# Open flatbed CO2 laser cutter for the rental fleet

**Who needs it and why**
- A rental firm lends cutters to sign makers, model shops and exhibition builders, who cut and engrave acrylic, wood and other non-metal sheet.
- Units change customers several times a year. They get rough loading and skipped cleaning.

**Work**
- Working area 1600 x 2500 mm; sheet up to 30 mm thick.
- Beam power at least 80 W.
- 1000 mm/s across the bed, 500 mm/s along it.
- Cut parts within 0.3 mm over 500 mm.
- The bed carries 150 kg spread evenly, and 300 N on one spot.
- One person slides sheets on from a trolley 800 mm high.

**Size and moving**
- At most 3.8 m long and 2.5 m wide, wherever the moving parts stand.
- At most 800 kg; two people move it on a smooth floor with a pallet truck.

**Connections already in the fleet**
- 230 V single phase, 16 A plug; rated at 1250 W.
- Chiller hoses of 8 mm bore, 6 mm air tube at 0.5 bar, 150 mm exhaust hoses.

**Safety**
- Opening a guard over the beam, or losing cooling water, stops the laser.
- The emergency stop cuts laser and drives; releasing it restarts nothing (ISO 13850).
- Electrical equipment to IEC 60204-1. The customer fences the open bed and supplies eyewear.

**Volume, cost and maker**
- 150 a year.
- Works cost €9,000, for a selling price near €16,000.
- A sheet-metal and machine shop builds it. Its brake folds 3 m, and its mill cannot take a frame of this length.

The designer's answer:

## What the work asks of the machine

Sheets lie on an open bed and the beam comes to them. Three cases size the structure: 1500 N spread over the bed, 300 N on one spot, and the moving parts starting and stopping. Smoke and grit reach everything near the bed.

A travelling bed needs about twice 2500 mm of floor, so the 3.8 m limit rules it out. The sheet stays still and a gantry runs along it.

## Where the laser source rides

| Option | Result |
|---|---|
| Sealed metal RF source | Would take most of the €9,000; rejected |
| Glass tube fixed to the frame | Longest beam path about 4.5 m |
| Glass tube in line with the gantry | Saves two mirrors, adds 1450 mm of width |
| **Glass tube beside the gantry beam** | Longest path to the last mirror 2.03 m |

I take a 100 W glass tube, 80 x 1450 mm. If the beam leaves 5 mm wide and spreads by 3 mrad, it is 5 + 3 x 2.03 = 11 mm wide at the last mirror. The 22 mm mirror opening, seen at 45 degrees past its 2 mm lip, passes about 12.7 mm. A fixed tube's beam would be about 18.5 mm wide.

The price is a gantry of about 90 kg. The high-voltage supply rides with the tube, so its 28 kV lead never flexes.

## Moving 90 kg at 500 mm/s

A 2.9 m ball screw of 25 mm whips at roughly 400 rpm; with a 20 mm lead it would have to turn at 1500. Racks would leave open teeth in the grit. Toothed belts suit both axes.

One motor drives both sides through a 20 mm cross shaft, so the gantry stays square with the power off. A 3:1 belt stage and 24-tooth pulleys of 5 mm pitch give 24 x 5 / 3 = 40 mm a motor turn.

| | Along the bed | Across the bed |
|---|---|---|
| Moving mass, estimated | 92 kg | 1.5 kg |
| Force needed | 92 x 2 m/s² + 80 N drag = 264 N | 1.5 x 10 m/s² + 15 N drag = 30 N |
| Drive rating | 400 N | 70 N |
| Motor torque at rating, F x 0.04/2π | 2.5 N m | 0.45 N m |
| Motor holding torque | 6.8 N m | 2 N m |
| Motor speed | 750 rpm | 1500 rpm |

Without the reducer, 264 N would take 5 N m, too near the holding torque.

The shaft has a cost. At 400 N the near belt lags by twist: 3.8 N m x 1732 mm / (80,000 x 15,700 mm⁴) x 19.1 mm = 0.10 mm.

## Straight rails on a frame that cannot be milled

The frame is welded S235 tube with 2.5 mm walls: two 180 x 100 side beams on eight legs. Each beam carries a 40 x 6 bar with a 20 mm profile rail. The mill cannot face the bars after welding, so their holes are drilled through the rail, and twelve slotted shims level each rail. Bellows cover both rails.

The gantry beam is an 80 x 100 aluminium extrusion. With I about 3.6 x 10⁶ mm⁴, 0.08 N/mm of beam and rail over 1680 mm sags 5wL⁴/384EI = 0.03 mm; the head adds 0.01 mm. A 15 mm rail on its front face guides the head.

## A bed that survives customers

Honeycomb in this size is dear and is spoilt by one hard knock. I use 31 loose blades at 52 mm pitch, which lift out singly. They are 30 mm high and taper to a 1.4 mm edge.

- 300 N midway between supports 572 mm apart: 300 x 572/4 x 16.9/8020 mm⁴ = 90 MPa, under the 170 MPa proof stress of 6063-T6.
- 1500 N spread: a 40 x 80 bearer takes about 340 N and sinks 0.2 mm.

Blade tops stand at 800 mm, level with six loading balls at the front end.

Lifting a loaded bed to focus would need screws and guides under 150 kg. Here the lens barrel slides 40 mm in the head and a thumb screw locks it. The rear boxes pass 35 mm above the blades, and that sets the sheet limit.

Scrap falls through two funnels into drawers on the near side. Air leaves by two spigots on the far side.

## Pieces and how they are made

| Pieces | Material | Process | What it asks of the shape |
|---|---|---|---|
| Frame | S235 tube and plate | sawn, laser cut, welded | screws into tube walls get rivet nuts |
| Covers, hood, cabinet, funnels | DC01, 1.2 to 3 mm | laser, brake, some welding, powder coat | folds under 3 m |
| Side panels, 3055 long | DC01 | 2990 folded, end caps pressed | caps welded on and ground flush |
| Blades, gantry beam, tube shelf | 6063-T6 | extruded | constant section; 4650 blades a year pay for a die |
| Carriages, mirror mounts, head | 6061-T6 | milled or turned | screw faces flat and in reach |
| Shafts | C45 | sawn, or turned and ground | flats or pockets under set screws |

Rails, belts, pulleys, motors, tube, optics, chains, bellows and most electrics are bought.

## Stopping the beam

Two lid switches, two hatch switches, the water flow switch and the laser's rocker switch enable the laser supply through one relay. The hood's two screwed hatches also lie over the beam, so each carries a steel flag that leaves its switch when the hatch is lifted off. The stop button drops a contactor that feeds the laser and motor supplies. Its auxiliary contact also ends the job at the controller, so a new start is needed at the keypad. Frame, cabinet, electrical plate, doors, hood, tube shelf and laser-supply floor have earth points.

A cable chain of 75 mm bend radius brings mains, signals, water and air to the gantry. A small one of 28 mm radius takes air and pointer wires to the head.

## Building and servicing it

1. Weld and coat the frame; fit feet, castors and the long-axis motor, then the cabinet.
2. Fit the cross shaft and belts; lay and shim the rails.
3. Fit carriages, beam, shelf, cross drive and head.
4. Mount tube and mirrors, run the lines, align the beam.
5. Fit covers, hood, side panels and drawers; test the interlocks.

A hatch in the far front cover reaches the long-axis motor's screws and its reducer belt. The motor stands 8 mm from the cabinet's side, too near for its 37 mm shaft to leave the drive plate, so the cross shaft and cabinet have to come off before it can be changed. The tube is 20 mm longer than the rear lid's opening, so it must come out on the slant.

For moving, the feet screw up 9 mm. The rear drops 5 mm onto two 250 kg castors, and a pallet truck lifts the front by two blocks welded under its cross member. The cabinet's floor is 40 mm lower than that member, and a loose packer on the forks could slip and drop the machine. The blocks are 60 mm deep, so the forks stay 20 mm below the cabinet. Its cable gland hangs 24 mm lower still, but at mid-width, where its cable hangs between the forks.

## Check against the brief

| Target | Verdict |
|---|---|
| 1600 x 2500 mm | Met; buffers stand 2 mm beyond each end |
| 30 mm sheet | Met: 35 mm under the rear boxes, 40 mm of focus |
| 80 W | Met by rating: 100 W |
| 1000 and 500 mm/s | Not shown: they need 1.7 N m at 750 rpm and 0.19 N m at 1500, where less than the holding torque is left; check the motors' curves, then test |
| 0.3 mm over 500 mm | To be tested; no encoders, and 0.10 mm of shaft twist |
| 150 kg; 300 N on one spot | Met: 0.2 mm bearer sag; 90 MPa |
| 800 mm trolley | Met for size: the front covers stand 1620 mm apart and leave a 1600 mm sheet 10 mm a side; at 1600 mm it would have no play. In doubt for effort: at an assumed friction of 0.3, 150 kg drags with 440 N, too much for one person; rollers between the blades must be worked out |
| 3.8 x 2.5 m | Met with doors and drawers shut: 3.38 x 2.25 m, gantry at its rear end. Missed with one open: 4.15 m long by a door, 3.75 m wide by a drawer. The buyer must say if that counts; if so, both must shrink |
| 800 kg | Met by estimate, about 700 kg; to be weighed |
| Moving by two people | To be tested |
| Connections, 1250 W | Met for 8 mm hose tails, 6 mm push-in, 149 mm spigots and 16 A plug. Power open: 650 + 480 + 72 = 1202 W leaves out supply losses, to be worked out |
| Guards, water and stop | Missed for the guards: lids and hatches stop the laser in the circuit, but their switches can be fooled, and those of the lids trip late. Met in the circuit for water, to be tested. The stop cuts laser and drives, but lacks a reset |
| ISO 13850, IEC 60204-1 | To be assessed |
| Rough loading, skipped cleaning | To be tested: the hood is open below, so smoke reaches mirrors and cross rail; a trial must show how long they last |
| €9,000 | Not costed; it decides the glass tube. Parts and hours must be added up before release |

Weak spots, all still open:
- The rear funnel slopes only 14 degrees, so scrap there needs raking. Left lying, it can catch fire under the beam, so safe clearing of scrap is missed there. The rear needs its own outlet and drawer; their place between the legs, the slopes and the exhaust have to be worked out again.
- The lid and hatch switches are single-channel, and a piece of steel can fool them. They must become coded two-channel safety switches on a safety relay, those of the lids set away from the hinges so that a small opening trips them. This takes more cores through the cable chain, which is nearly full across its width; their room, and how the relay cuts the laser supply, must still be worked out.
- Releasing the stop switches the laser and motor supplies back on, and only the controller holds the job back. The contactor needs a reset button.
- Lost motor steps go unnoticed until the next homing. Closed-loop motors must be worked out.
- The feet clear the floor by only 4 mm on the castors, and the rear ones touch once the front is lifted about 60 mm. The foot plates must sit higher.

The model that follows has neither the rear outlet, the coded switches nor the reset button yet. I won't release it until all three are in: they keep people from harm.

design.py (build123d, millimetres) builds the pieces and their assembly, and ends with product, the parts list, where each made piece names the folder of its shop programs. Part 1 of 5:

FILE: design.py
"""Open flatbed CO2 laser cutter, 1600 x 2500: welded bed, belt-driven gantry that carries the tube, three mirrors and a lens.

+x points to the keypad end; the gantry (the machine's Y) runs along x and the head (its X) along y.
Where a piece has two hands, side is +1 for the far (keypad) side and -1 for the near side.
"""

import math
from functools import cache

from build123d import *


X, Y, Z = Vector(1, 0, 0), Vector(0, 1, 0), Vector(0, 0, 1)
SIDES = (-1, 1)
PITCH = {3: 0.5, 4: 0.7, 5: 0.8, 6: 1, 8: 1.25, 10: 1.5, 16: 2}
CLEAR = {3: 3.4, 4: 4.5, 5: 5.5, 6: 6.6, 8: 9, 10: 11}
PILOT = 3.2  # for 4.2 tapping screws
RIVET_NUT = {4: (6.1, 10.5), 5: (7.1, 12)}  # hole, length: every screw into a tube's wall has one
CLINCH_NUT = {4: (5.4, 7.9), 5: (6.4, 8.7)}  # hole, body
STANDOFF, STUD = {3: 4.2, 5: 7.1}, 5  # holes of the other clinch parts
THIN, SHEET, STIFF, BRACKET, CHEEK = 1.2, 1.5, 2, 3, 10  # sheet and plate thicknesses
LONG_BEND = 3  # inside radius of the long folds

Y_TRAVEL, Y_BACK = 2500, 330
X_TRAVEL, HEAD_Y = 1600, -365
OVERRUN, FOCUS_TRAVEL, LID_OPEN, DOOR_OPEN = 2, 40, 175, 180

# Welded frame
END, SIDE, INNER, BEAM_IN = 1635, 1000, 810, 820  # INNER: of the corner covers
WALL, CORNER = 2.5, 4.5  # of all frame tube
BEAM_REAR, BEAM_FRONT, BEAM_UNDER, BEAM_TOP = -1550, 1465, 720, 820
BEAM_Y, COVER_Y = (SIDE + BEAM_IN) / 2, (SIDE + INNER) / 2
LEG_W, LEG_D, LEG_PITCH = 80, 100, 965
LEG_X = [BEAM_REAR + LEG_W / 2 + i * LEG_PITCH for i in range(4)]
LEG_Y = SIDE - LEG_D / 2
RAIL_UNDER, RAIL_TOP = 170, 290
FOOT_UNDER, FOOT_TOP, FOOT_OUT, STUD_OUT = 50, 60, 80, 42
GUSSET_T, GUSSET_H, GUSSET_OFF = 6, 105, 36
RAIL_Z, TIE_X = (RAIL_TOP + RAIL_UNDER) / 2, (LEG_X[0], (LEG_X[0] + LEG_X[-1]) / 2, LEG_X[-1])  # lower cross members: at the ends and at mid-span
TIE_HOLES, TIE_SCREW_Z = (-600, 0, 600), 250
BRACE_W, BRACE_H, BRACE_TURN, BRACE_FROM_LEG, BRACE_Y = 80, 100, 35, 265, 985  # the turn is from y; the last two place its mouth
BRACE_L = (BRACE_FROM_LEG + LEG_W / 2 - CORNER) / math.sin(math.radians(BRACE_TURN))
CASTOR_X, CASTOR_Y, CASTOR_TURN, CASTOR_D, CASTOR_W, CASTOR_TRAIL = -1403, 925, -10, 75, 32, 25
CASTOR_LIFT, CASTOR_H, CASTOR_HEX, CASTOR_STUD, CASTOR_AXLE, BOSS_D, BOSS_H = 5, 100, 10, 45, 10, 40, 40  # the feet lift the wheels off the floor
LIFT_Y, LIFT_L, LIFT_H = 225, 250, 60  # blocks for a pallet truck's forks, 540 to 685 wide; they reach 20 below the cabinet
MEMBER_W, DECK_Z = 100, 780
REAR_MEMBER_X, FRONT_MEMBER_X, MEMBER_Z = BEAM_REAR + MEMBER_W / 2, BEAM_FRONT - MEMBER_W / 2, (BEAM_UNDER + DECK_Z) / 2
BEARER_W, BEARER_H, BEARER_END = 40, 80, 890
BEARER_X = [-967 + i * 572 for i in range(5)]  # the last comb closes the funnel, ahead of the beam at the end of its travel
BEARER_UNDER = BEAM_UNDER - BEARER_H
REST_X, REST_H = -1155, 50  # under the blades' rear ends

# Bed
BED_Z, BLADE_H, BLADE_T, BLADE_PITCH, BLADE_REAR, BLADE_FRONT = 800, 30, 5, 52, -1175.5, 1346.5
BLADE_Y = [i * BLADE_PITCH for i in range(-15, 16)]
COMB_SCREW_Y = [i * 364 + 26 for i in range(-2, 3)]
PANEL_HALF, REAR_PANEL_HALF = BEAM_IN - 2, INNER - 2
APRON_REAR, APRON_FRONT, APRON_Z, BALL_X, BALL_HOLES = 1347, 1447, DECK_Z + SHEET, 1400, 30
BALL_Y = [(i - 2.5) * 286 for i in range(6)]
BALL_SCREWS = [(BALL_X, y + s * BALL_HOLES / 2) for y in BALL_Y for s in SIDES]
DECK_REAR, DECK_FRONT, DECK_DEPTH, PULL_X, PULL_Y, PULL_CUT = -1448, -1176, 20, -1402, 370, (30, 132)
LEDGE_BAR = 20
REAR_PANEL_X, REAR_PANEL_SCREW = -1585, (-1537, 770)

# Funnels and drawers
DRAWER_X, DRAWER_W, DRAWER_FRONT, DRAWER_UNDER = (-225, 790), 335, -880, 296
FACE_W, FACE_H, HANDLE_Z, HANDLE_SPAN, HANDLE_OUT, HANDLE_D, HANDLE_BEND = 345, 130, 66, 96, 38, 10, 15
FUNNEL_HALF, FUNNEL_REAR, THROAT, THROAT_TOP, LEDGE_Z, LEDGE = 825, -1175, 190, 445, 408, 16
DUCT_D, DUCT_Z, DUCT_L = 149, 369, 80  # takes a 150 hose

# Side panels
SKIRT_REAR, SKIRT_FRONT, SKIRT_UNDER, SKIRT_SCREW_Z = -1526, 1464, 452, (500, 700)  # the screws lie behind the blue panel
BLUE_X, BLUE_Z, BLUE_L, BLUE_H, BLUE_D, BLUE_CORNER, BLUE_EDGE = -27.5, 602.5, 3055, 255, 20, 20, 6
BLUE_FOLD = 2990  # the brake's length; pressed end caps, welded on and ground flush, make up the rest
STAY_X, STAY_T, STAY_SCREW_Z = [i * 650 for i in range(-2, 3)], 5, 78

# Corner covers
COVER_UNDER, COVER_TOP = 280, 890
REAR_STEP, FRONT_STEP, FRONT_COVER_X, FRONT_COVER_ROUND, COVER_ROUND = -1606, 1557, 1468, 12, 4.5
COVER_SCREW_Y, COVER_SCREW_Z = 778, (TIE_SCREW_Z, MEMBER_Z)
COVER_SCREWS = [(x, z) for x in (1500, 1600) for z in (330, 520)]
GUARD_Z = 562  # where the front covers' backs end, so that they pass the Y motor
CABLE_WINDOW = (1505, 1595, 375, 475)
SERVICE, SERVICE_LAP = (1504, 1630, 380, 815), (12, 22)  # hatch over the Y motor and reducer
SERVICE_SCREWS = [(x, z) for x in (SERVICE[0] + 16, SERVICE[1] - 16) for z in (SERVICE[2] + 10, SERVICE[3] - 10)]
BULKHEAD_X, BULKHEAD_Y = -1593, (972, 941, 910)  # water in, water out, air
HOSE_TAIL, PUSH_IN = (9, 25), (12, 10)  # a union's ends: diameter, length

# Cabinet
CAB_BACK, CAB_FACE, CAB_UNDER, CAB_TOP, CAB_ROUND, SILL_Z, BAND_Z = 1425, 1655, 130, DECK_Z + SHEET, 20, 187, 700
CAB_IN = INNER - SHEET
DOOR_D, DOOR_GAP, PIN_X, PIN_Y = 20, 3, 1645, 795
LOCK_Y, LOCK_Z, LOCK_CUT, LOCK_SCREWS, MULLION_W = 85, 430, (22, 84), 100, 80
MULLION_FOOT_W, MULLION_FOOT_L, MULLION_NOTCH = 64, 25, 8
CATCH_Y, CATCH_Z, CATCH_SCREWS = -22, 640, 28
LOCK_GRIP, DOOR_TONGUE, DOOR_TONGUE_Z = 2 * DOOR_D + 1, (12, 40), 560  # the cam passes the mullion by 1
CAB_SCREW_X = 1447
PLATE_X, PLATE_HALF, PLATE_Z = CAB_BACK + 16, 720, (320, 690)
PLATE_FACE = PLATE_X + STIFF
PLATE_POSTS = [(y, z) for y in (-700, -230, 110, 700) for z in (335, 675)]
UNITS = {  # y, z, width, height, depth on the electrical plate
    "Line filter": (-620, 430, 60, 90, 45), "Contactor": (-330, 590, 45, 80, 85), "Motor supply": (-130, 545, 115, 215, 50),
    "Control supply": (20, 585, 97, 129, 38), "Controller": (240, 565, 130, 180, 35), "X driver": (420, 585, 34, 118, 75), "Y driver": (520, 570, 52, 151, 97)}
EAR = 7  # from a unit's case to its screws
DIN_Y, DIN_Z, DIN_L, BREAKER_Y, TERMINALS_Y = -550, 590, 260, -620, -510
BOARD_Y, BOARD_Z, BOARD_W, BOARD_H, BOARD_T, BOARD_POST = 240, 385, 110, 70, 1.6, 8
BOARD_HOLES = [(i * (BOARD_W / 2 - 5), k * (BOARD_H / 2 - 5)) for i in SIDES for k in SIDES]
BOARD_TERMINALS = {"supply": -38, "coil": -25, "enable": -8, "guards": 8, "key": 25, "stop": 38}
GLAND_AT, FAN_AT, FAN_HOLES, FAN_T = (1465, 0), (1530, 500), 105, 25  # the gland's cable hangs between a pallet truck's forks
EARTH = {"plate": (-480, 420), "cabinet": (-530, 260), "door": (1644, 740), "frame": (1485, 750), "hood": (725, 975), "box": (-1240, -100), "shelf": 830}
WASHER_T, LUG_T, LUG_L = 0.5, 0.8, 16
PLUG_AT = (900, 1060)  # on the floor at the far side

# Keypad pod
POD_REAR, POD_FRONT, POD_NEAR, POD_FAR, POD_UNDER, POD_H, POD_SLOPE, POD_ROUND = 1487, 1660, 720, 1055, 936, 127, 14, 10
POD_X, POD_Y = (POD_REAR + POD_FRONT) / 2, (POD_NEAR + POD_FAR) / 2
NECK_X, NECK_W, NECK_D = 1590, 50, 100
KEYPAD_Y, KEYPAD_CUT, KEYPAD_SCREWS = 55, (88, 140), (80, 152)
ROCKER_AT, ROCKER_CUT = ((-30, -110), (30, -110)), (22, 30)
STOP_AT, KEY_AT = (1605, 990), (1535, 1007)  # on the pod's far side
USB_AT, NETWORK_AT, DATA_DEPTH = (1512, 977), (1548, 968), 30  # on the pod's far side
POD_SCREWS = [(i * 76, k * 145) for i in SIDES for k in SIDES]

# HTD 5M belt drives
BELT_PITCH, BELT_T, PITCH_LINE = 5, 2, 0.6
MOTOR_TEETH, WHEEL_TEETH, DRIVE_TEETH = 20, 60, 24
GROOVE_W, GROOVE_D = 3.2, 2.2  # for the belt's teeth, in the clamps


def tip_radius(teeth):
    return round(teeth * BELT_PITCH / (2 * math.pi) - PITCH_LINE, 1)


DRIVE_R = tip_radius(DRIVE_TEETH)

# Y axis
Y_RAIL_Y, Y_RAIL_REAR, Y_RAIL_L, RAIL_PITCH = 940, -1480, 2880, 60
SEAT_W, SEAT_T, SEAT_REAR, SEAT_FRONT = 40, 6, -1530, 1410
SHIM_W, SHIM_T, SHIM_SCREWS, SHIM_SLOT = 20, 2, 4, 7
SEAT_TOP = BEAM_TOP + SEAT_T
Y_RAIL_Z = SEAT_TOP + SHIM_T
Y_RAIL_HOLES = [Y_RAIL_REAR + RAIL_PITCH * (i + 0.5) for i in range(Y_RAIL_L // RAIL_PITCH)]
GUIDE = {20: dict(high=17.5, top=30, wide=44, long=77.5, holes=(36, 32), m=5, deep=6, sink=(9.5, 8.5)),  # HGR20 with HGH20CA
         15: dict(high=15, top=28, wide=34, long=61.4, holes=(26, 26), m=4, deep=5, sink=(7.5, 5.3))}  # HGR15 with HGH15CA
Y_BLOCK_X = (-1090, -840)
CAR_REAR, CAR_FRONT, CAR_IN, CAR_OUT, CAR_T = -1160, -775, 840, 1010, 20
CAR_UNDER = Y_RAIL_Z + GUIDE[20]["top"]
CAR_TOP, CAR_Z = CAR_UNDER + CAR_T, CAR_UNDER + CAR_T / 2
Y_BELT_Y, Y_BELT_W, Y_IDLER_Z, Y_IDLER_X, Y_SLEEVE = 866, 25, BEAM_TOP - 1, (-1577, 1492), 32
Y_BELT_Z = Y_IDLER_Z + DRIVE_R
Y_CLAMP_X, Y_CLAMP_L, Y_CLAMP_W, Y_CLAMP_T, Y_CLAMP_TEETH = -823, 90, 50, 8, 14  # ahead of the gantry beam, so that a key reaches its screws
Y_CLAMP_HOLES = [(i * 39, k * 18) for i in SIDES for k in SIDES]
Y_STOP_Y, Y_STOP, Y_BUFFER, Y_BUFFER_Z = 904, (45, 20, 30), (20, 25, 6, 18), 842  # a buffer: diameter, height, thread, stud
Y_STOP_X = (Y_CLAMP_X - Y_CLAMP_L / 2 - Y_BACK - OVERRUN - Y_BUFFER[1], Y_CLAMP_X + Y_CLAMP_L / 2 + Y_TRAVEL - Y_BACK + OVERRUN + Y_BUFFER[1])
Y_ANCHOR_TAPS = [(i * 25, Y_STOP_Y - Y_BELT_Y) for i in SIDES]
SHAFT_X, SHAFT_Z, SHAFT_D, STUB_IN, STUB_OUT, COUPLING_L, FLAT = 1575, 748, 20, 688, 955, 54, 1
COUPLING_Y = STUB_IN - 0.5
REAR_CHEEK_Y, FRONT_CHEEK_Y, INNER_CHEEK_Y, TONGUE = Y_BELT_Y + Y_SLEEVE / 2, 916, 752, 40
FLANGE_BOLTS, FLANGE_T, FLANGE_SET = 90, 11, 29  # UCFL204
Y_MOTOR_Z, Y_WHEEL_Y, Y_STAGE_W = SHAFT_Z - 126, 941.5, 20
NEMA = {34: dict(size=86, long=98, flange=10, holes=69.6, bore=6.5, pilot=73, shaft=14, out=37),
        23: dict(size=57, long=76, flange=5, holes=47.14, bore=5, pilot=38.1, shaft=8, out=26)}
Y_LUG, Y_TENSIONER_T, JACK_OFF, JACK_L = 23, 5, 25, 60  # idler bolt to the tensioner's lug; jack screw from its plate
SENSOR, SENSOR_L, SENSOR_SCREW, SENSOR_HOLES, SENSOR_GRIP, Y_SENSOR_X = 18, 36, 24, 11, 14.5, -1483
SENSOR_GAP = 1.5  # to a steel flag that passes over the switch, which senses to 5

# Bellows
BELLOWS_Y, BELLOWS_W, BELLOWS_UNDER, BELLOWS_TOP, PLEATS, COLLAR = COVER_Y, 188, 822, 880, 64, 4
FLANK = 24  # of a pleat: 3072 of cloth for 2660 at full stretch
BELLOWS_SCREW, BELT_WAY = 30, 68  # each side of the middle

# Gantry beam, shelf and X axis
GANTRY_HALF, X_BEAM_REAR, X_BEAM_FRONT, X_BEAM_TOP, X_BEAM_EAR, LAND, WEB = 1010, -985, -905, CAR_TOP + 100, 20, 8, 5
X_BEAM_SCREWS = [(x, y) for x in (X_BEAM_REAR - 11, X_BEAM_FRONT + 11) for y in (890, 990)]
SHELF_X, SHELF_W, SHELF_H, SHELF_FLANGE = -1083, 150, 50, 6
SHELF_REAR, SHELF_FLOOR = SHELF_X - SHELF_W / 2, CAR_TOP + LAND
SHELF_SCREWS = [(SHELF_X + i * 52, y) for i in SIDES for y in (865, 990)]
X_RAIL_Z, X_RAIL_L = 914, 1700
X_RAIL_HOLES = [i * RAIL_PITCH for i in range(-14, 15)]
X_BELT_X, X_BELT_W, X_IDLER_Z, X_IDLER_Y, X_SLEEVE = -890, 15, 962, (-1030, 875), 24
X_BELT_Z = X_IDLER_Z - DRIVE_R
X_SHAFT_Y, X_SHAFT_Z, X_SHAFT_D, X_WHEEL_X = 975, X_BEAM_TOP + 25, 12, -1002
X_MOTOR_Z = X_SHAFT_Z + 100
PEDESTAL_L, PEDESTAL_HALF, PEDESTAL_H, PEDESTAL_SCREWS, PEDESTAL_TAPS, MOTOR_PLATE_T = X_BEAM_FRONT - X_BEAM_REAR, 35, 50, (22, 27), (19, 14), 4
BEARING_D, BEARING_W, BEARING_SEAT, BEARING_LIP, SHAFT_WAY = 28, 8, 28.01, 3, 24  # 6001 in an H7 seat
JOURNAL_D, END_FLOAT = X_SHAFT_D + 0.005, 0.3  # 6001 on a k5 journal; the outer rings slide between lip and motor plate
X_SLIDE_SCREW_Y, X_LUG_Y, X_JACK = (-985, -945), -1062, (X_BEAM_FRONT - 14, X_BEAM_TOP - LAND / 2)
X_SLIDE_W, X_SLIDE_FLANGE, X_FLANGE_Y = 56, 22, X_IDLER_Y[0] - 15  # the tensioner's channel; its flanges begin beyond the idler's bolt
X_STOP, X_STOP_SCREW, X_BUFFER, X_SENSOR_X, X_SENSOR_Y = (40, 20, 28), 8, (15, 20, 4, 10), -921, -770

# Optics
BEAM_Z, MIRROR_Y = 1050, -930
TUBE_D, TUBE_L, TUBE_OUT, TUBE_CAP, TUBE_CLAMP_Y, LINER = 80, 1450, -878, 40, (-560, 250), 3
CLAMP_T, CLAMP_HALF, CLAMP_SCREW, CLAMP_EAR, SADDLE_H = 20, 62, 54, 12, 60
MOUNT, MOUNT_T, MOUNT_BACK, HOLDER, HOLDER_BACK, HOLDER_LIP, MIRROR_T, APERTURE, RETAINER_D = 60, 10, 14, 54, 10, 2, 3, 22, 27
ADJUSTERS, MOUNT_SPRINGS, MOUNT_CLOCK, SPRING_L = [(21, 21), (-21, 21), (21, -21)], [(0, 21), (21, 0)], -20, 10
MOUNT_OFF = (MOUNT_BACK + MOUNT_T / 2) * math.sqrt(0.5)  # from the beam to the middle of a mount's frame, each way
POST_D, POST_UNDER, POST_STUD, SOCKET_H, SOCKET_D, SOCKET_FLANGE, SOCKET_T, SOCKET_PCD, SOCKET_SET = 20, 895, 10, 50, 32, 56, 6, 44, 38
SOCKET_HOLES = [(SOCKET_PCD / 2 * math.cos(math.radians(a)), SOCKET_PCD / 2 * math.sin(math.radians(a))) for a in (0, 120, 240)]

# Head, about the lens axis
HEAD_PLATE_T, HEAD_HALF, HEAD_UNDER, HEAD_TOP, SINK = 10, 36, 892, 1092, 4.5
HEAD_FACE = -MOUNT / 2
HEAD_BACK = HEAD_FACE - HEAD_PLATE_T
HEAD_X = X_BEAM_FRONT + GUIDE[15]["top"] - HEAD_BACK
FOCAL, STAND_OFF, LENS_D, LENS_T = 63.5, 6, 20, 2
LENS_Z = BED_Z + FOCAL - LENS_T / 2
BARREL_D, BARREL_BORE, BARREL_UNDER, CELL_D, CELL_UNDER, CELL_THREAD, NOZZLE_THREAD = 24, 16, 884, 30, 836, 22, 16
SLEEVE_UNDER, SLEEVE_H, SLEEVE_R, SLEEVE_T = BARREL_UNDER + FOCUS_TRAVEL, 42, 18, 10
SLEEVE_SCREWS = [(k * 29, SLEEVE_UNDER + z) for k in SIDES for z in (10, 32)]
ANCHOR_T, ANCHOR_REAR, ANCHOR_SCREW_Y, X_CLAMP_T, X_CLAMP_TEETH = 9, -66.5, 10, 6, 12
ANCHOR_TOP = X_BELT_Z - BELT_T
X_CLAMP_HOLES = [(X_BELT_X - HEAD_X + i * 10, k * 32.5) for i in SIDES for k in SIDES]
X_BUFFER_X, X_BUFFER_Y = HEAD_X + HEAD_BACK + HEAD_PLATE_T / 2, X_TRAVEL / 2 + OVERRUN + HEAD_HALF + X_BUFFER[1]
X_STOP_Y = X_BUFFER_Y + X_STOP[1] / 2
FLAG_Y, FLAG_W, FLAG_SCREW_Z = 28, 16, (1042, 1054)
AIR_Z, AIR_TURN, POINTER_TURN, POINTER_KNEE, POINTER_OUT, POINTER_TILT = 852, 35, -15, 20, 17, 25
CHAIN_ARM_Y, CHAIN_ARM_SCREW_Z = -24, (1048, 1064)

# Cable chains: width, height, wall, bend radius, link
Y_CHAIN, X_CHAIN = (75, 40, 8, 75, 50), (24, 15, 3, 28, 20)
Y_CHAIN_Y, TRAY_Z, TRAY_REAR, TRAY_FRONT, TRAY_W, Y_LOOP_X = 1062, 743, -1545, 100, 108, -1410
Y_CHAIN_FIXED, Y_CHAIN_MOVING, CHAIN_SCREW_OFF, RISER = -225, -1160, 18, 40
TRAY_SCREW_X, TRAY_SCREW_Z = [-1500 + i * 325 for i in range(5)], 770
GROMMET_X, GROMMET_Z, GROMMET_D = [-130 + i * 35 for i in range(6)], TRAY_Z + Y_CHAIN[1] / 2, 20
X_CHAIN_X, X_CHAIN_FIXED, X_LOOP_Y, X_CHAIN_SCREW_OFF = -945, 8, -628, 5.5
X_CHAIN_ARM_Z = X_BEAM_TOP + 2 * X_CHAIN[3]

# Gantry housing
HOOD_REAR, HOOD_FRONT, HOOD_HALF, HOOD_TOP, HOOD_UNDER, HOOD_ROUND, HOOD_END_UNDER = -1205, -720, 1120, 1170, 890, 12, 850
HOOD_X, HOOD_IN = (HOOD_REAR + HOOD_FRONT) / 2, HOOD_HALF - STIFF
FRONT_HINGE_X, FRONT_LID_HALF, FRONT_LID_UNDER, FRONT_HINGE_Y = -889, 865, 915, (-675, 0, 675)
REAR_HINGE_X, REAR_LID_HALF, REAR_HINGE_Y = -967, 715, (-555, 555)
REAR_LID_UNDER = 1120  # clears the rear boxes
LID_GAP, HINGE_PIN, HINGE_T, HINGE_HOLES = 2, 6, 4, (12.5, 13)
LID_FLANGE, HINGE_BAR = 30, (12, 120, 4)
SPINE_X, SPINE_W, SPINE_H, LID_SENSOR_Y, LID_SENSOR_Z = (FRONT_HINGE_X + REAR_HINGE_X) / 2, 39, 30, 300, 1151
LID_STOP, LID_STOP_X = (110, 35), (-790, -1085)
HATCH_SENSOR_Y, HATCH_FLAG, HATCH_FLAG_GAP = 1042, (20, 28), 2.5  # a flag: width, height
HATCH_HALF, HATCH_UNDER, HATCH_IN, HATCH_LAP = 227, 945, 982, 28
HATCH_FACE_SCREWS = [(i * u, z) for i in SIDES for u, z in ((216, 1131), (101, 955))]
HATCH_TOP_SCREWS = [(i * u, y) for i in SIDES for u, y in ((216, 1089), (101, 993))]
HOOD_SCREW_X, HOOD_SCREW_Z, OUTRIGGER_SCREW_X = (-222.5, 79.5), 877, (-150, 0, 150)
BOX_REAR, BOX_IN, BOX_OUT, BOX_TOP, BOX_ROUND, BOX_OUT_UNDER, BOX_IN_UNDER = -1375, 690, 1014, 1115, 10, 795, 835
BOX_Y, BOX_FLOOR_Z, BOX_FLOOR_T, BOX_SCREW_X, BOX_SCREW_UP = (BOX_IN + BOX_OUT) / 2, 898, 4, (-1347, -1235), 12
TONGUE_SCREW_Y, TONGUE_SCREW_Z, BOX_WINDOW = (-90, 0, 90), 916, (760, 985, 950, 1090)
LASER_SUPPLY, LASER_SUPPLY_X, FLOW_X, FLOW_SCREWS, JUNCTION, JUNCTION_Y = (91, 238, 161), -1305, -1310, 44, (40, 80, 30), 760
LASER_SUPPLY_SCREWS = [(i * 30, k * (LASER_SUPPLY[1] / 2 + EAR)) for i in SIDES for k in SIDES]


# Features: each acts on the part that is being built

PLANES = {"x": Plane.YZ, "y": Plane.XZ, "z": Plane.XY}  # outlines are (y, z), (x, z) and (x, y)
AXES = {"x": X, "y": Y, "z": Z}
CUT = Mode.SUBTRACT
FROM_BASE = (Align.CENTER, Align.CENTER, Align.MIN)


def section_plane(axis, at):
    plane = PLANES[axis]
    return Plane(origin=AXES[axis] * at, x_dir=plane.x_dir, z_dir=plane.z_dir)


def outline(corners, plane=Plane.XY):
    """A sketch through corners (u, v) or (u, v, radius)."""
    ends = []
    for before, corner, after in zip(corners[-1:] + corners[:-1], corners, corners[1:] + corners[:1]):
        p, radius = Vector(*corner[:2]), corner[2] if len(corner) > 2 else 0
        a, b = (Vector(*before[:2]) - p).normalized(), (Vector(*after[:2]) - p).normalized()
        half = math.radians(a.get_angle(b)) / 2
        run = radius / math.tan(half) if radius else 0
        ends.append((p + a * run, p + (a + b).normalized() * (radius / math.sin(half) - radius) if radius else None, p + b * run))
    with BuildSketch(plane) as sketch:
        with BuildLine():
            for (start, middle, end), following in zip(ends, ends[1:] + ends[:1]):
                if middle is not None:
                    ThreePointArc(start, middle, end)
                if (following[0] - end).length > 1e-6:
                    Line(end, following[0])
        make_face()
    return sketch.sketch


def rectangle(u0, u1, v0, v1, radius=0):
    return [(u0, v0, radius), (u1, v0, radius), (u1, v1, radius), (u0, v1, radius)]


def centred(width, height, radius=0, u=0, v=0):
    return rectangle(u - width / 2, u + width / 2, v - height / 2, v + height / 2, radius)


def plate(axis, corners, a, b, mode=Mode.ADD):
    """An outline extruded along the axis from a to b."""
    extrude(outline(corners, section_plane(axis, min(a, b))), abs(b - a), dir=AXES[axis], mode=mode)


def block(x0, x1, y0, y1, z0, z1, mode=Mode.ADD):
    with Locations(((x0 + x1) / 2, (y0 + y1) / 2, (z0 + z1) / 2)):
        Box(abs(x1 - x0), abs(y1 - y0), abs(z1 - z0), mode=mode)


def strip(path, t, radius=None):
    """The section of folded sheet: path is one face, the metal lies on its left, and a third number at a corner is its inside radius."""
    points = [Vector(*p[:2]) for p in path]
    ways = [(b - a).normalized() for a, b in zip(points, points[1:])]
    face, back = [], []
    for corner, p, a, b in zip(path, points, ways[:1] + ways, ways + ways[-1:]):
        left = Z.cross(a) + Z.cross(b)
        q, turn = p + left * (t / (1 + a.dot(b))), a.cross(b).Z
        r = corner[2] if len(corner) > 2 else radius or t
        radii = (0, 0) if abs(turn) < 1e-9 else (r + t, r) if turn > 0 else (r, r + t)
        face.append((p.X, p.Y, radii[0]))
        back.append((q.X, q.Y, radii[1]))
    return face + back[::-1]


def folded(axis, path, a, b, t, radius=None):
    plate(axis, strip(path, t, radius), a, b)


def square_tube(axis, width, height, a, b):
    plate(axis, centred(width, height, CORNER), a, b)
    plate(axis, centred(width - 2 * WALL, height - 2 * WALL, CORNER - WALL), a, b, CUT)


def rods(points, along, d, length, mode=Mode.ADD):
    with Locations(*[Plane(origin=p, z_dir=along) for p in points]):
        Cylinder(d / 2, length, align=FROM_BASE, mode=mode)


def holes(points, along, d, depth):
    rods(points, along, d, depth, CUT)


def rivet_holes(points, along, m):
    holes(points, along, RIVET_NUT[m][0], WALL)


def tooth_grooves(count, axis, top, span):
    """Across a belt that runs along the axis, in a face at z = 0 with the metal on the side of top."""
    with Locations(*[AXES[axis] * BELT_PITCH * (i - (count - 1) / 2) + Z * top * GROOVE_D / 2 for i in range(count)]):
        Box(*(GROOVE_W, span)[::1 if axis == "x" else -1], GROOVE_D, mode=CUT)


def blind_taps(points, along, m, depth):
    """Tapped to depth and drilled three pitches deeper."""
    core, deep = round(m - PITCH[m], 1), depth + 3 * PITCH[m]
    holes(points, along, m, depth)
    holes(points, along, core, deep)
    with Locations(*[Plane(origin=Vector(p) + along * deep, z_dir=along) for p in points]):
        Cone(core / 2, 0, 0.3 * core, align=FROM_BASE, mode=CUT)


def slots(axis, centres, length, width, a, b, upright=False):
    with BuildSketch(section_plane(axis, min(a, b))) as sketch:
        with Locations(*centres):
            SlotOverall(length, width, rotation=90 * upright)
    extrude(sketch.sketch, abs(b - a), dir=AXES[axis], mode=CUT)


def turned(profile, mode=Mode.ADD):
    """A profile of (diameter, z) revolved about z."""
    revolve(outline([(-d / 2, z) for d, z in profile], Plane.XZ), Axis.Z, mode=mode)


def hexagon(across, z0, z1, mode=Mode.ADD):
    with BuildSketch(Plane.XY.offset(z0)) as sketch:
        RegularPolygon(across / 2, 6, major_radius=False)
    extrude(sketch.sketch, z1 - z0, dir=Z, mode=mode)


def square(side):
    return [(i * side / 2, k * side / 2) for i in SIDES for k in SIDES]


def pod_plane(height):
    """Sloping with the pod, at its middle, height above the underside of its shell."""
    a = math.radians(POD_SLOPE)
    return Plane(origin=(POD_X, POD_Y, POD_UNDER + height), x_dir=(math.cos(a), 0, -math.sin(a)), z_dir=(math.sin(a), 0, math.cos(a)))


def pod_corner(x, height, *radius):
    return (x, POD_UNDER + height - (x - POD_X) * math.tan(math.radians(POD_SLOPE)), *radius)


def hinge_screws(x, ys, leaf):
    return [(x + leaf * HINGE_HOLES[0], y + k * HINGE_HOLES[1]) for y in ys for k in SIDES]


def unit_screws(name):
    y, z, _, height, _ = UNITS[name]
    return [(y, z + k * (height / 2 + EAR)) for k in SIDES]


MIRROR_POSTS = [(SHELF_X - MOUNT_OFF, MIRROR_Y - MOUNT_OFF, SHELF_FLOOR), (HEAD_X + MOUNT_OFF, MIRROR_Y - MOUNT_OFF, CAR_TOP)]
TUBE_POSTS = [(SHELF_X, y, SHELF_FLOOR) for y in TUBE_CLAMP_Y]
DIN_SCREWS = [(DIN_Y + k * (DIN_L / 2 - 12), DIN_Z) for k in SIDES]
HEAD_MOUNT_SCREWS = {6: (MOUNT_OFF, BEAM_Z + MOUNT_OFF), 4: (MOUNT_OFF + MOUNT_CLOCK * math.sqrt(0.5), BEAM_Z + MOUNT_OFF - MOUNT_CLOCK * math.sqrt(0.5))}
Y_BLOCK_SCREWS = [(x + i * GUIDE[20]["holes"][0] / 2, Y_RAIL_Y + k * GUIDE[20]["holes"][1] / 2) for x in Y_BLOCK_X for i in SIDES for k in SIDES]
X_BLOCK_SCREWS = [(y, X_RAIL_Z + z) for y, z in square(GUIDE[15]["holes"][0])]
PEDESTAL_MID, SEAT_DEPTH = (X_BEAM_FRONT + X_BEAM_REAR) / 2, PEDESTAL_L - BEARING_LIP
X_SHAFT_X = X_BEAM_REAR + SEAT_DEPTH / 2
PEDESTAL_X = [PEDESTAL_MID + s * PEDESTAL_SCREWS[0] for s in SIDES]


# Welded frame

def make_near_side_beam():
    with BuildPart() as beam:
        square_tube("x", SIDE - BEAM_IN, BEAM_TOP - BEAM_UNDER, BEAM_REAR, BEAM_FRONT)
    return beam.part


def make_far_side_beam():
    middle, outer = (BEAM_TOP + BEAM_UNDER) / 2, SIDE - BEAM_Y
    with BuildPart() as beam:
        add(make_near_side_beam())
        rivet_holes([(x, outer, TRAY_SCREW_Z - middle) for x in TRAY_SCREW_X], -Y, 5)
        holes([(x, outer, GROMMET_Z - middle) for x in GROMMET_X], -Y, GROMMET_D, WALL)
    return beam.part


def make_leg():
    with BuildPart() as leg:
        square_tube("z", LEG_W, LEG_D, 0, BEAM_UNDER - FOOT_TOP)
        rivet_holes([(0, LEG_D / 2, z - FOOT_TOP) for z in SKIRT_SCREW_Z], -Y, 4)
    return leg.part


def make_lower_rail():
    height = RAIL_TOP - RAIL_UNDER
    with BuildPart() as rail:
        square_tube("x", LEG_D, height, -(LEG_PITCH - LEG_W) / 2, (LEG_PITCH - LEG_W) / 2)
        holes([(0, 0, -height / 2)], Z, 7, WALL)  # vent
    return rail.part


def make_lower_cross_member():
    with BuildPart() as member:
        square_tube("y", LEG_W, RAIL_TOP - RAIL_UNDER, LEG_D - SIDE, SIDE - LEG_D)
        rivet_holes([(LEG_W / 2, y, TIE_SCREW_Z - RAIL_Z) for y in (-COVER_SCREW_Y, *TIE_HOLES, COVER_SCREW_Y)], -X, 5)  # vents in the middle member
    return member.part


def make_rear_member():
    height = DECK_Z - BEAM_UNDER
    with BuildPart() as member:
        square_tube("y", MEMBER_W, height, -BEAM_IN, BEAM_IN)
        rivet_holes([(-MEMBER_W / 2, s * COVER_SCREW_Y, 0) for s in SIDES], X, 5)
        rivet_holes([(REAR_PANEL_SCREW[0] - REAR_MEMBER_X, s * REAR_PANEL_SCREW[1], height / 2) for s in SIDES], -Z, 4)
    return member.part


def make_front_member():
    height = DECK_Z - BEAM_UNDER
    with BuildPart() as member:
        square_tube("y", MEMBER_W, height, -BEAM_IN, BEAM_IN)
        rivet_holes([(x - FRONT_MEMBER_X, y, height / 2) for x, y in BALL_SCREWS], -Z, 4)
        rivet_holes([(CAB_SCREW_X - FRONT_MEMBER_X, y, -height / 2) for y in TIE_HOLES], Z, 5)
    return member.part


def make_bed_bearer():
    with BuildPart() as bearer:
        square_tube("y", BEARER_W, BEARER_H, -BEARER_END, BEARER_END)
        rivet_holes([(0, y, BEARER_H / 2) for y in COMB_SCREW_Y], -Z, 5)
    return bearer.part


def make_blade_rest():
    with BuildPart() as rest:
        square_tube("y", BEARER_W, REST_H, -BEAM_IN, BEAM_IN)
        holes([(0, 0, -REST_H / 2)], Z, 7, WALL)  # vent
    return rest.part


def make_y_stop():
    length, width, high = Y_STOP
    with BuildPart() as stop:  # its buffer stands on the face at x = 0
        block(-length, 0, -width / 2, width / 2, 0, high)
        blind_taps([(0, 0, Y_BUFFER_Z - BEAM_TOP)], -X, Y_BUFFER[2], Y_BUFFER[3] + 2)
    return stop.part


BRACE_MITRES = (BRACE_TURN, BRACE_TURN - 90)


def make_corner_brace():
    with BuildPart() as brace:  # under a lower rail and an end member; each open end is mitred to the face above it
        square_tube("x", BRACE_W, BRACE_H, -BRACE_W, BRACE_L + BRACE_W)
        for x, mitre, keep in zip((0, BRACE_L), BRACE_MITRES, (Keep.TOP, Keep.BOTTOM)):
            split(bisect_by=Plane(origin=(x, 0, 0), z_dir=X.rotate(Axis.Z, -mitre)), keep=keep)
    return brace.part


def make_castor_boss():
    with BuildPart() as boss:  # under the lower rail
        rods([(0, 0, 0)], Z, BOSS_D, BOSS_H)
        holes([(0, 0, 0)], Z, 16, BOSS_H)
    return boss.part


def make_lift_block():
    with BuildPart() as lift:  # under the front cross member, wall under wall
        square_tube("y", LEG_W, LIFT_H, -LIFT_L / 2, LIFT_L / 2)
    return lift.part


def make_foot_plate():
    with BuildPart() as foot:
        plate("z", rectangle(-LEG_W / 2, LEG_W / 2, -LEG_D / 2, LEG_D / 2 + FOOT_OUT, 3), 0, FOOT_TOP - FOOT_UNDER)
        holes([(0, LEG_D / 2 + STUD_OUT, 0)], Z, 16, FOOT_TOP - FOOT_UNDER)
    return foot.part


def make_foot_gusset():
    with BuildPart() as gusset:
        plate("x", [(0, 0), (FOOT_OUT - 3, 0), (FOOT_OUT - 3, 6), (6, GUSSET_H), (0, GUSSET_H)], -GUSSET_T / 2, GUSSET_T / 2)
    return gusset.part


def make_rail_seat():
    with BuildPart() as seat:  # bright flat bar, drilled through the rail after welding; the mill is too short to face it on the frame, so shims level the rail
        block(SEAT_REAR, SEAT_FRONT, -SEAT_W / 2, SEAT_W / 2, 0, SEAT_T)
        holes([(x, 0, 0) for x in Y_RAIL_HOLES], Z, 5, SEAT_T)
        holes([(Y_SENSOR_X - SENSOR_SCREW, k * SENSOR_HOLES / 2, 0) for k in SIDES], Z, 3, SEAT_T)
    return seat.part


def make_rail_shim():
    with BuildPart() as shim:  # slides in under the slackened rail; each is made up from sheet and foil until the rail lies level, and is drawn as one at its nominal thickness
        plate("z", centred(SHIM_SCREWS * RAIL_PITCH - 2, SHIM_W), 0, SHIM_T)
        slots("z", [((i - (SHIM_SCREWS - 1) / 2) * RAIL_PITCH, SHIM_W / 2) for i in range(SHIM_SCREWS)], SHIM_W + SHIM_SLOT, SHIM_SLOT, 0, SHIM_T, True)
    return shim.part


def make_switch_shim():
    with BuildPart() as shim:  # as thick as the shim under the rail's end, so that the Y home switch stands level with the rail
        plate("z", rectangle(-SENSOR_L, 0, -SHIM_W / 2, SHIM_W / 2), 0, SHIM_T)
        holes([(-SENSOR_SCREW, k * SENSOR_HOLES / 2, 0) for k in SIDES], Z, CLEAR[3], SHIM_T)
    return shim.part


def make_deck_ledge():
    half = (DECK_FRONT - DECK_REAR) / 2
    with BuildPart() as ledge:
        block(-half, half, -LEDGE_BAR / 2, LEDGE_BAR / 2, -LEDGE_BAR, 0)
    return ledge.part


def make_idler_cheek():
    low, high = BEAM_UNDER + WALL + 0.2, BEAM_TOP - WALL - 0.2
    rear, top = Y_IDLER_X[0] - Y_LUG + 4, Y_IDLER_Z + 17
    with BuildPart() as cheek:
        plate("y", [(BEAM_REAR + TONGUE, low, 4), (BEAM_REAR + TONGUE, high, 4), (BEAM_REAR, high), (BEAM_REAR, top, 4), (rear, top, 4), (rear, Y_IDLER_Z - 25, 4), (BEAM_REAR - 12, low)], -CHEEK / 2, CHEEK / 2)
        slots("y", [(Y_IDLER_X[0], Y_IDLER_Z)], CLEAR[8] + 10, CLEAR[8], -CHEEK / 2, CHEEK / 2)
    return cheek.part


def make_drive_cheek():
    low, high, top, motor = BEAM_UNDER + WALL + 0.2, BEAM_TOP - WALL - 0.2, Y_IDLER_Z + 17, NEMA[34]
    rear, front, under = SHAFT_X - 50, SHAFT_X + 50, Y_MOTOR_Z - 50
    with BuildPart() as cheek:
        plate("y", [(BEAM_FRONT - TONGUE, low, 4), (BEAM_FRONT + 12, low), (rear, Y_MOTOR_Z + 50), (rear, under, 6), (front, under, 6), (front, high - 6, 10), (rear, high - 6), (Y_IDLER_X[1] + 16, top, 6),
                    (BEAM_FRONT, top, 4), (BEAM_FRONT, high), (BEAM_FRONT - TONGUE, high, 4)], -CHEEK / 2, CHEEK / 2)
        holes([(SHAFT_X, -CHEEK / 2, SHAFT_Z)], Y, SHAFT_D + 6, CHEEK)
        holes([(SHAFT_X, -CHEEK / 2, SHAFT_Z + k * FLANGE_BOLTS / 2) for k in SIDES], Y, 10, CHEEK)
        holes([(Y_IDLER_X[1], -CHEEK / 2, Y_IDLER_Z)], Y, 8, CHEEK)
        slots("y", [(SHAFT_X, Y_MOTOR_Z)], motor["pilot"] + 4, motor["pilot"] + 0.5, -CHEEK / 2, CHEEK / 2, True)  # NEMA 34, slotted to tension the belt
        slots("y", [(SHAFT_X + u, Y_MOTOR_Z + v) for u, v in square(motor["holes"])], 10.7, 7.2, -CHEEK / 2, CHEEK / 2, True)
    return cheek.part


def make_bearing_cheek():
    with BuildPart() as cheek:
        plate("y", [(BEAM_FRONT, BEAM_UNDER + 1), (SHAFT_X + 58, BEAM_UNDER + 1, 10), (SHAFT_X + 58, DECK_Z, 10), (BEAM_FRONT + 6, DECK_Z), (BEAM_FRONT, DECK_Z - 6)], -CHEEK / 2, CHEEK / 2)
        holes([(SHAFT_X, -CHEEK / 2, SHAFT_Z)], Y, SHAFT_D + 6, CHEEK)
        holes([(SHAFT_X + k * FLANGE_BOLTS / 2, -CHEEK / 2, SHAFT_Z) for k in SIDES], Y, 10, CHEEK)
        holes([(EARTH["frame"][0], -CHEEK / 2, EARTH["frame"][1])], Y, 5, CHEEK)
    return cheek.part


# Funnels and drawers

def throat(x, side):
    """One wall of a funnel's outlet, from its slope down to the ledge that the drawer runs on."""
    return [(x + side * THROAT, THROAT_TOP), (x + side * THROAT, LEDGE_Z), (x + side * (THROAT - LEDGE), LEDGE_Z)]


def make_rear_funnel_slope():
    with BuildPart() as slope:
        folded("y", [(FUNNEL_REAR, BEAM_UNDER), (FUNNEL_REAR, BEARER_UNDER - 2), *throat(DRAWER_X[0], -1)], -FUNNEL_HALF, FUNNEL_HALF, THIN, LONG_BEND)
    return slope.part


def make_funnel_ridge():
    with BuildPart() as ridge:
        folded("y", [*throat(DRAWER_X[0], 1)[::-1], (BEARER_X[2], BEARER_UNDER - 2), *throat(DRAWER_X[1], -1)], -FUNNEL_HALF, FUNNEL_HALF, THIN, LONG_BEND)
    return ridge.part


def make_front_funnel_slope():
    with BuildPart() as slope:
        folded("y", [*throat(DRAWER_X[1], 1)[::-1], (BEARER_X[4], BEARER_UNDER - 2)], -FUNNEL_HALF, FUNNEL_HALF, THIN, LONG_BEND)
    return slope.part


def funnel_wall(under):
    lap, front = 6, BEARER_X[4] + 40
    outlets = [[(x - THROAT - lap, THROAT_TOP - lap), (x - THROAT - lap, under, 5), (x + THROAT + lap, under, 5), (x + THROAT + lap, THROAT_TOP - lap)] for x in DRAWER_X]
    plate("y", [(FUNNEL_REAR - lap, BEAM_UNDER), (FUNNEL_REAR - lap, BEARER_UNDER - 2 * lap), *outlets[0], (BEARER_X[2], BEARER_UNDER - 2 * lap), *outlets[1],
                (front, BEARER_UNDER - lap), (front, BEAM_UNDER)], -THIN / 2, THIN / 2)
    for x in BEARER_X:
        block(x - BEARER_W / 2 - 0.5, x + BEARER_W / 2 + 0.5, -THIN, THIN, BEARER_UNDER - 0.5, BEAM_UNDER, CUT)


def make_near_funnel_wall():
    with BuildPart() as wall:
        funnel_wall(LEDGE_Z + 5)
    return wall.part


def make_far_funnel_wall():
    with BuildPart() as wall:
        funnel_wall(RAIL_TOP + 1)
        holes([(x, -THIN, DUCT_Z) for x in DRAWER_X], Y, DUCT_D - 2 * THIN, 2 * THIN)
    return wall.part


def make_duct_spigot():
    with BuildPart() as spigot:
        turned([(DUCT_D - 2 * THIN, 0), (DUCT_D, 0), (DUCT_D, DUCT_L), (DUCT_D - 2 * THIN, DUCT_L)])
    return spigot.part


DRAWER_LID_END, DRAWER_LID_Z = -FUNNEL_HALF - 5, LEDGE_Z - LONG_BEND - DRAWER_UNDER


def make_drawer_pan():
    half, top, lip = DRAWER_W / 2, LEDGE_Z + THIN - DRAWER_UNDER, THROAT - 5
    with BuildPart() as pan:
        folded("y", [(-lip, top), (-half, top), (-half, 0), (half, 0), (half, top), (lip, top)], DRAWER_FRONT, FUNNEL_HALF, THIN, LONG_BEND)
        for s in SIDES:
            block(s * (half - 2 * THIN), s * THROAT, DRAWER_FRONT, DRAWER_LID_END, DRAWER_LID_Z, top + 2 * THIN, CUT)
    return pan.part


def make_drawer_lid():
    with BuildPart() as cover:  # shuts the part that stands outside the funnel, so that the fan draws through the bed
        block(-DRAWER_W / 2, DRAWER_W / 2, DRAWER_FRONT, DRAWER_LID_END, 0, THIN)
    return cover.part


def make_drawer_front():
    with BuildPart() as front:
        plate("y", rectangle(-FACE_W / 2, FACE_W / 2, -1, FACE_H - 1, 6), -STIFF, 0)
    return front.part


def make_drawer_back():
    half = DRAWER_W / 2 - THIN
    with BuildPart() as back:  # low, so that the smoke passes over it to the duct
        plate("y", rectangle(-half, half, THIN, 35, LONG_BEND), -THIN, 0)
    return back.part


def make_drawer_handle():
    half = HANDLE_SPAN / 2
    with BuildPart() as handle:
        with BuildLine() as path:
            FilletPolyline((-half, 0), (-half, -HANDLE_OUT), (half, -HANDLE_OUT), (half, 0), radius=HANDLE_BEND)
        with BuildSketch(Plane(origin=(-half, 0, 0), z_dir=-Y)):
            Circle(HANDLE_D / 2)
        sweep(path=path.wire())
    return handle.part


# Bed and decks

def make_blade_comb():
    top, leg = BED_Z - BLADE_H / 2 - BEAM_UNDER, BEARER_W / 2
    with BuildPart() as comb:
        folded("y", [(-14, 0), (leg, 0), (leg, top)], 3 - PANEL_HALF, PANEL_HALF - 3, BRACKET)
        with Locations(*[(leg, y, BED_Z - BLADE_H - BEAM_UNDER) for y in BLADE_Y]):
            Box(4 * BRACKET, BLADE_T + 0.6, BLADE_H, align=FROM_BASE, mode=CUT)
        holes([(0, y, 0) for y in COMB_SCREW_Y], Z, CLEAR[5], BRACKET)
    return comb.part


BLADE_SECTION = [(-BLADE_T / 2, 0), (BLADE_T / 2, 0), (BLADE_T / 2, BLADE_H - 12), (0.7, BLADE_H), (-0.7, BLADE_H), (-BLADE_T / 2, BLADE_H - 12)]


def make_blade():
    with BuildPart() as blade:
        plate("x", BLADE_SECTION, 0, BLADE_FRONT - BLADE_REAR)
    return blade.part


def make_apron():
    with BuildPart() as apron:
        folded("y", [(APRON_FRONT, STIFF), (APRON_REAR, STIFF), (APRON_REAR, -40)], -PANEL_HALF, PANEL_HALF, STIFF)
        holes([(x, y, 0) for x, y in BALL_SCREWS], Z, CLEAR[4], STIFF)
    return apron.part


def make_rear_deck():
    half = (DECK_FRONT - DECK_REAR) / 2
    with BuildPart() as deck:
        folded("y", [(half, -DECK_DEPTH), (half, 0), (-half, 0), (-half, -DECK_DEPTH)], -PANEL_HALF, PANEL_HALF, SHEET, LONG_BEND)
        for s in SIDES:
            plate("z", centred(*PULL_CUT, 2, PULL_X - DECK_REAR - half, s * PULL_Y), -SHEET, 0, CUT)
    return deck.part


def make_rear_panel():
    with BuildPart() as panel:
        folded("y", [(REAR_PANEL_SCREW[0] + 8, DECK_Z + THIN), (REAR_PANEL_X, DECK_Z + THIN), (REAR_PANEL_X, COVER_UNDER + 2 * THIN)], -REAR_PANEL_HALF, REAR_PANEL_HALF, THIN)
        folded("y", [(REAR_PANEL_X, COVER_UNDER + 20), (REAR_PANEL_X, COVER_UNDER), (BEAM_REAR - THIN, COVER_UNDER), (BEAM_REAR - THIN, TIE_SCREW_Z - 14)], 23 - COVER_SCREW_Y, COVER_SCREW_Y - 23, THIN)
        holes([(BEAM_REAR, y, TIE_SCREW_Z) for y in TIE_HOLES], -X, CLEAR[5], THIN)
        holes([(REAR_PANEL_SCREW[0], s * REAR_PANEL_SCREW[1], DECK_Z) for s in SIDES], Z, CLEAR[4], THIN)
    return panel.part


# Side panels

def make_far_skirt():
    with BuildPart() as skirt:
        block(SKIRT_REAR, SKIRT_FRONT, 0, SHEET, SKIRT_UNDER + 2 * SHEET, BEAM_UNDER - 1)
        for x in LEG_X[:-1]:
            folded("x", [(-18, SKIRT_UNDER), (SHEET, SKIRT_UNDER), (SHEET, SKIRT_UNDER + 10)], x + LEG_W / 2 + 3, x + LEG_PITCH - LEG_W / 2 - 3, SHEET)
        holes([(x, 0, z) for x in LEG_X for z in SKIRT_SCREW_Z], Y, CLEAR[4], SHEET)
        holes([(BLUE_X + x, 0, BLUE_Z + k * STAY_SCREW_Z) for x in STAY_X for k in SIDES], Y, CLEAR[5], SHEET)
    return skirt.part


def make_near_skirt():
    with BuildPart() as skirt:
        add(mirror(make_far_skirt(), Plane.XZ, mode=Mode.PRIVATE))
    return skirt.part


def make_blue_panel():
    with BuildPart() as panel:
        folded("x", [(0, -BLUE_H / 2), (BLUE_D, -BLUE_H / 2), (BLUE_D, BLUE_H / 2), (0, BLUE_H / 2)], -BLUE_FOLD / 2, BLUE_FOLD / 2, SHEET, BLUE_EDGE - SHEET)
    return panel.part


BLUE_CAP_L, BLUE_CAP_GAP = (BLUE_L - BLUE_FOLD) / 2, 0.5  # its trimmed rim stands clear of the skirt

def blue_cap_form(inset=0, start=0, under=0):
    """The solid that the cap's outer skin encloses, or a skin so much further in."""
    half, end = BLUE_H / 2 - inset, BLUE_CAP_L - inset
    with BuildPart() as form:
        plate("z", [(start, -half), (end, -half, BLUE_CORNER - inset), (end, half, BLUE_CORNER - inset), (start, half)], under, BLUE_D - inset)
        fillet([edge for edge in form.edges().group_by(Axis.Z)[-1] if edge.center().X > start + 1], BLUE_EDGE - inset)
    return form.part


def make_blue_panel_cap():
    with BuildPart() as cap:
        add(blue_cap_form(under=BLUE_CAP_GAP))
        add(blue_cap_form(SHEET), mode=CUT)
    return cap.part


def make_blue_panel_stay():
    with BuildPart() as stay:
        plate("y", centred(20, BLUE_H - 2 * SHEET), 0, STAY_T)
        holes([(0, 0, k * STAY_SCREW_Z) for k in SIDES], Y, 5, STAY_T)
    return stay.part


# Corner covers: a folded band between two cheeks, with a back and a step for the bellows

COVER_HALF = (SIDE - INNER) / 2 - SHEET
REAR_COVER_X = BEAM_REAR - SHEET


def make_rear_cover_cheek():
    with BuildPart() as cheek:
        plate("y", [(-END, COVER_UNDER, COVER_ROUND), (REAR_COVER_X, COVER_UNDER), (REAR_COVER_X, BEAM_TOP), (REAR_STEP, BEAM_TOP, SHEET), (REAR_STEP, COVER_TOP), (-END, COVER_TOP, COVER_ROUND)], -SHEET / 2, SHEET / 2)
    return cheek.part


def make_near_rear_cover_band():
    with BuildPart() as band:
        folded("y", [(REAR_STEP, COVER_TOP), (-END, COVER_TOP), (-END, COVER_UNDER), (REAR_COVER_X, COVER_UNDER)], -COVER_HALF, COVER_HALF, SHEET, COVER_ROUND - SHEET)
    return band.part


def make_far_rear_cover_band():
    with BuildPart() as band:
        add(make_near_rear_cover_band())
        holes([(BULKHEAD_X, y - COVER_Y, COVER_UNDER) for y in BULKHEAD_Y], Z, 16.5, SHEET)
    return band.part


def make_rear_cover_back():
    tab, inner, outer = COVER_SCREW_Y - 18 - COVER_Y, REAR_PANEL_HALF - COVER_Y, SIDE - COVER_Y
    low, high, beam = COVER_SCREW_Z[0] - 12, COVER_SCREW_Z[1] + 20, BEAM_IN - COVER_Y
    with BuildPart() as back:
        plate("x", [(tab, low, 4), (inner, low, 4), (inner, COVER_UNDER), (outer, COVER_UNDER), (outer, BEAM_UNDER - 2), (beam, BEAM_UNDER - 2), (beam, BEAM_TOP), (inner, BEAM_TOP, 4), (inner, high, 4), (tab, high, 4)], -SHEET / 2, SHEET / 2)
        holes([(-SHEET, COVER_SCREW_Y - COVER_Y, z) for z in COVER_SCREW_Z], X, CLEAR[5], 2 * SHEET)
        plate("x", centred(LEG_D - 24, 130, 15, LEG_Y - COVER_Y, COVER_UNDER + 85), -SHEET, SHEET, CUT)  # hand hole to the hose unions, shut by the leg
    return back.part


def cover_step(run):
    """The face that the bellows is fixed to, and two ledges that run to the side beam; the belt passes between them."""
    folded("y", [(run, BEAM_TOP), (0, BEAM_TOP), (0, COVER_TOP - SHEET)], -COVER_HALF, COVER_HALF, SHEET)
    block(-2 * SHEET, run, -BELT_WAY, BELT_WAY, BEAM_TOP - 2 * SHEET, CAR_UNDER, CUT)
    holes([(0, k * BELLOWS_SCREW, CAR_Z) for k in SIDES], -X, PILOT, SHEET)


def make_rear_cover_step():
    with BuildPart() as step:
        cover_step(REAR_COVER_X - REAR_STEP)
    return step.part


def make_front_cover_step():
    with BuildPart() as step:
        cover_step(FRONT_STEP - FRONT_COVER_X)
    return step.part


def make_front_cover_outer_cheek():
    with BuildPart() as cheek:
        plate("y", [(FRONT_COVER_X, COVER_UNDER), (END, COVER_UNDER, COVER_ROUND), (END, COVER_TOP, FRONT_COVER_ROUND), (FRONT_STEP, COVER_TOP), (FRONT_STEP, BEAM_TOP, SHEET), (FRONT_COVER_X, BEAM_TOP)], -SHEET / 2, SHEET / 2)
    return cheek.part


def make_service_cheek():
    (x0, x1, z0, z1), (side, end) = SERVICE, SERVICE_LAP
    with BuildPart() as cheek:  # the far cover's outer cheek
        add(make_front_cover_outer_cheek())
        plate("y", rectangle(x0 + side, x1 - side, z0 + end, z1 - end, 10), -SHEET, SHEET, CUT)
        holes([(x, -SHEET, z) for x, z in SERVICE_SCREWS], Y, PILOT, 2 * SHEET)
    return cheek.part


def make_service_hatch():
    with BuildPart() as hatch:
        plate("y", rectangle(*SERVICE, 8), 0, SHEET)
        holes([(x, 0, z) for x, z in SERVICE_SCREWS], Y, CLEAR[4], SHEET)
    return hatch.part


def make_front_cover_inner_cheek():
    with BuildPart() as cheek:
        add(make_front_cover_outer_cheek())
        plate("y", rectangle(FRONT_COVER_X - 20, SHAFT_X + 16, SHAFT_Z - 15, SHAFT_Z + 15, 8), -SHEET, SHEET, CUT)
        plate("y", rectangle(FRONT_COVER_X - 20, CABLE_WINDOW[1] + 6, CABLE_WINDOW[2] - 6, CABLE_WINDOW[3] + 6, 18), -SHEET, SHEET, CUT)
        holes([(x, -SHEET, z) for x, z in COVER_SCREWS], Y, PILOT, 2 * SHEET)
    return cheek.part


def make_near_front_cover_band():
    with BuildPart() as band:
        folded("y", [(FRONT_COVER_X, COVER_UNDER), (END, COVER_UNDER, COVER_ROUND - SHEET), (END, COVER_TOP, FRONT_COVER_ROUND - SHEET), (FRONT_STEP, COVER_TOP)], -COVER_HALF, COVER_HALF, SHEET)
    return band.part


def make_far_front_cover_band():
    with BuildPart() as band:
        add(make_near_front_cover_band())
        plate("z", centred(24, NECK_D - 20, 8, NECK_X - 8), COVER_TOP - SHEET, COVER_TOP, CUT)
    return band.part


def make_front_cover_back():
    with BuildPart() as back:
        block(0, SHEET, -COVER_HALF, COVER_HALF, COVER_UNDER + SHEET, GUARD_Z)
    return back.part


def make_drive_guard():
    with BuildPart() as guard:  # on the frame; closes the front cover's back round the end of the side beam
        plate("x", [(INNER + 1, GUARD_Z - 15, 3), (SIDE - CORNER, GUARD_Z - 15, 3), (SIDE - CORNER, BEAM_UNDER + WALL), (BEAM_IN + WALL, BEAM_UNDER + WALL),
                    (BEAM_IN + WALL, BEAM_TOP - 2, 3), (INNER + 1, BEAM_TOP - 2, 3)], -SHEET / 2, SHEET / 2)
    return guard.part


# Keypad pod

POD_HALF = (POD_FAR - POD_NEAR) / 2 - SHEET
POD_FLOOR = pod_plane(0).offset(-STIFF)


def make_pod_neck():
    with BuildPart() as neck:
        square_tube("z", NECK_W, NECK_D, 0, 60)
        split(bisect_by=Plane(origin=POD_FLOOR.origin - Vector(NECK_X, 0, COVER_TOP), z_dir=POD_FLOOR.z_dir), keep=Keep.BOTTOM)
    return neck.part


def make_pod_floor():
    with BuildPart() as floor:
        plate("z", centred(POD_FRONT - POD_REAR - 2, 2 * POD_HALF, 3), 0, STIFF)
        plate("z", centred(30, NECK_D - 20, 8, NECK_X - POD_X, COVER_Y - POD_Y), 0, STIFF, CUT)
        holes([(u, v, 0) for u, v in POD_SCREWS], Z, CLEAR[4], STIFF)
    return floor.part
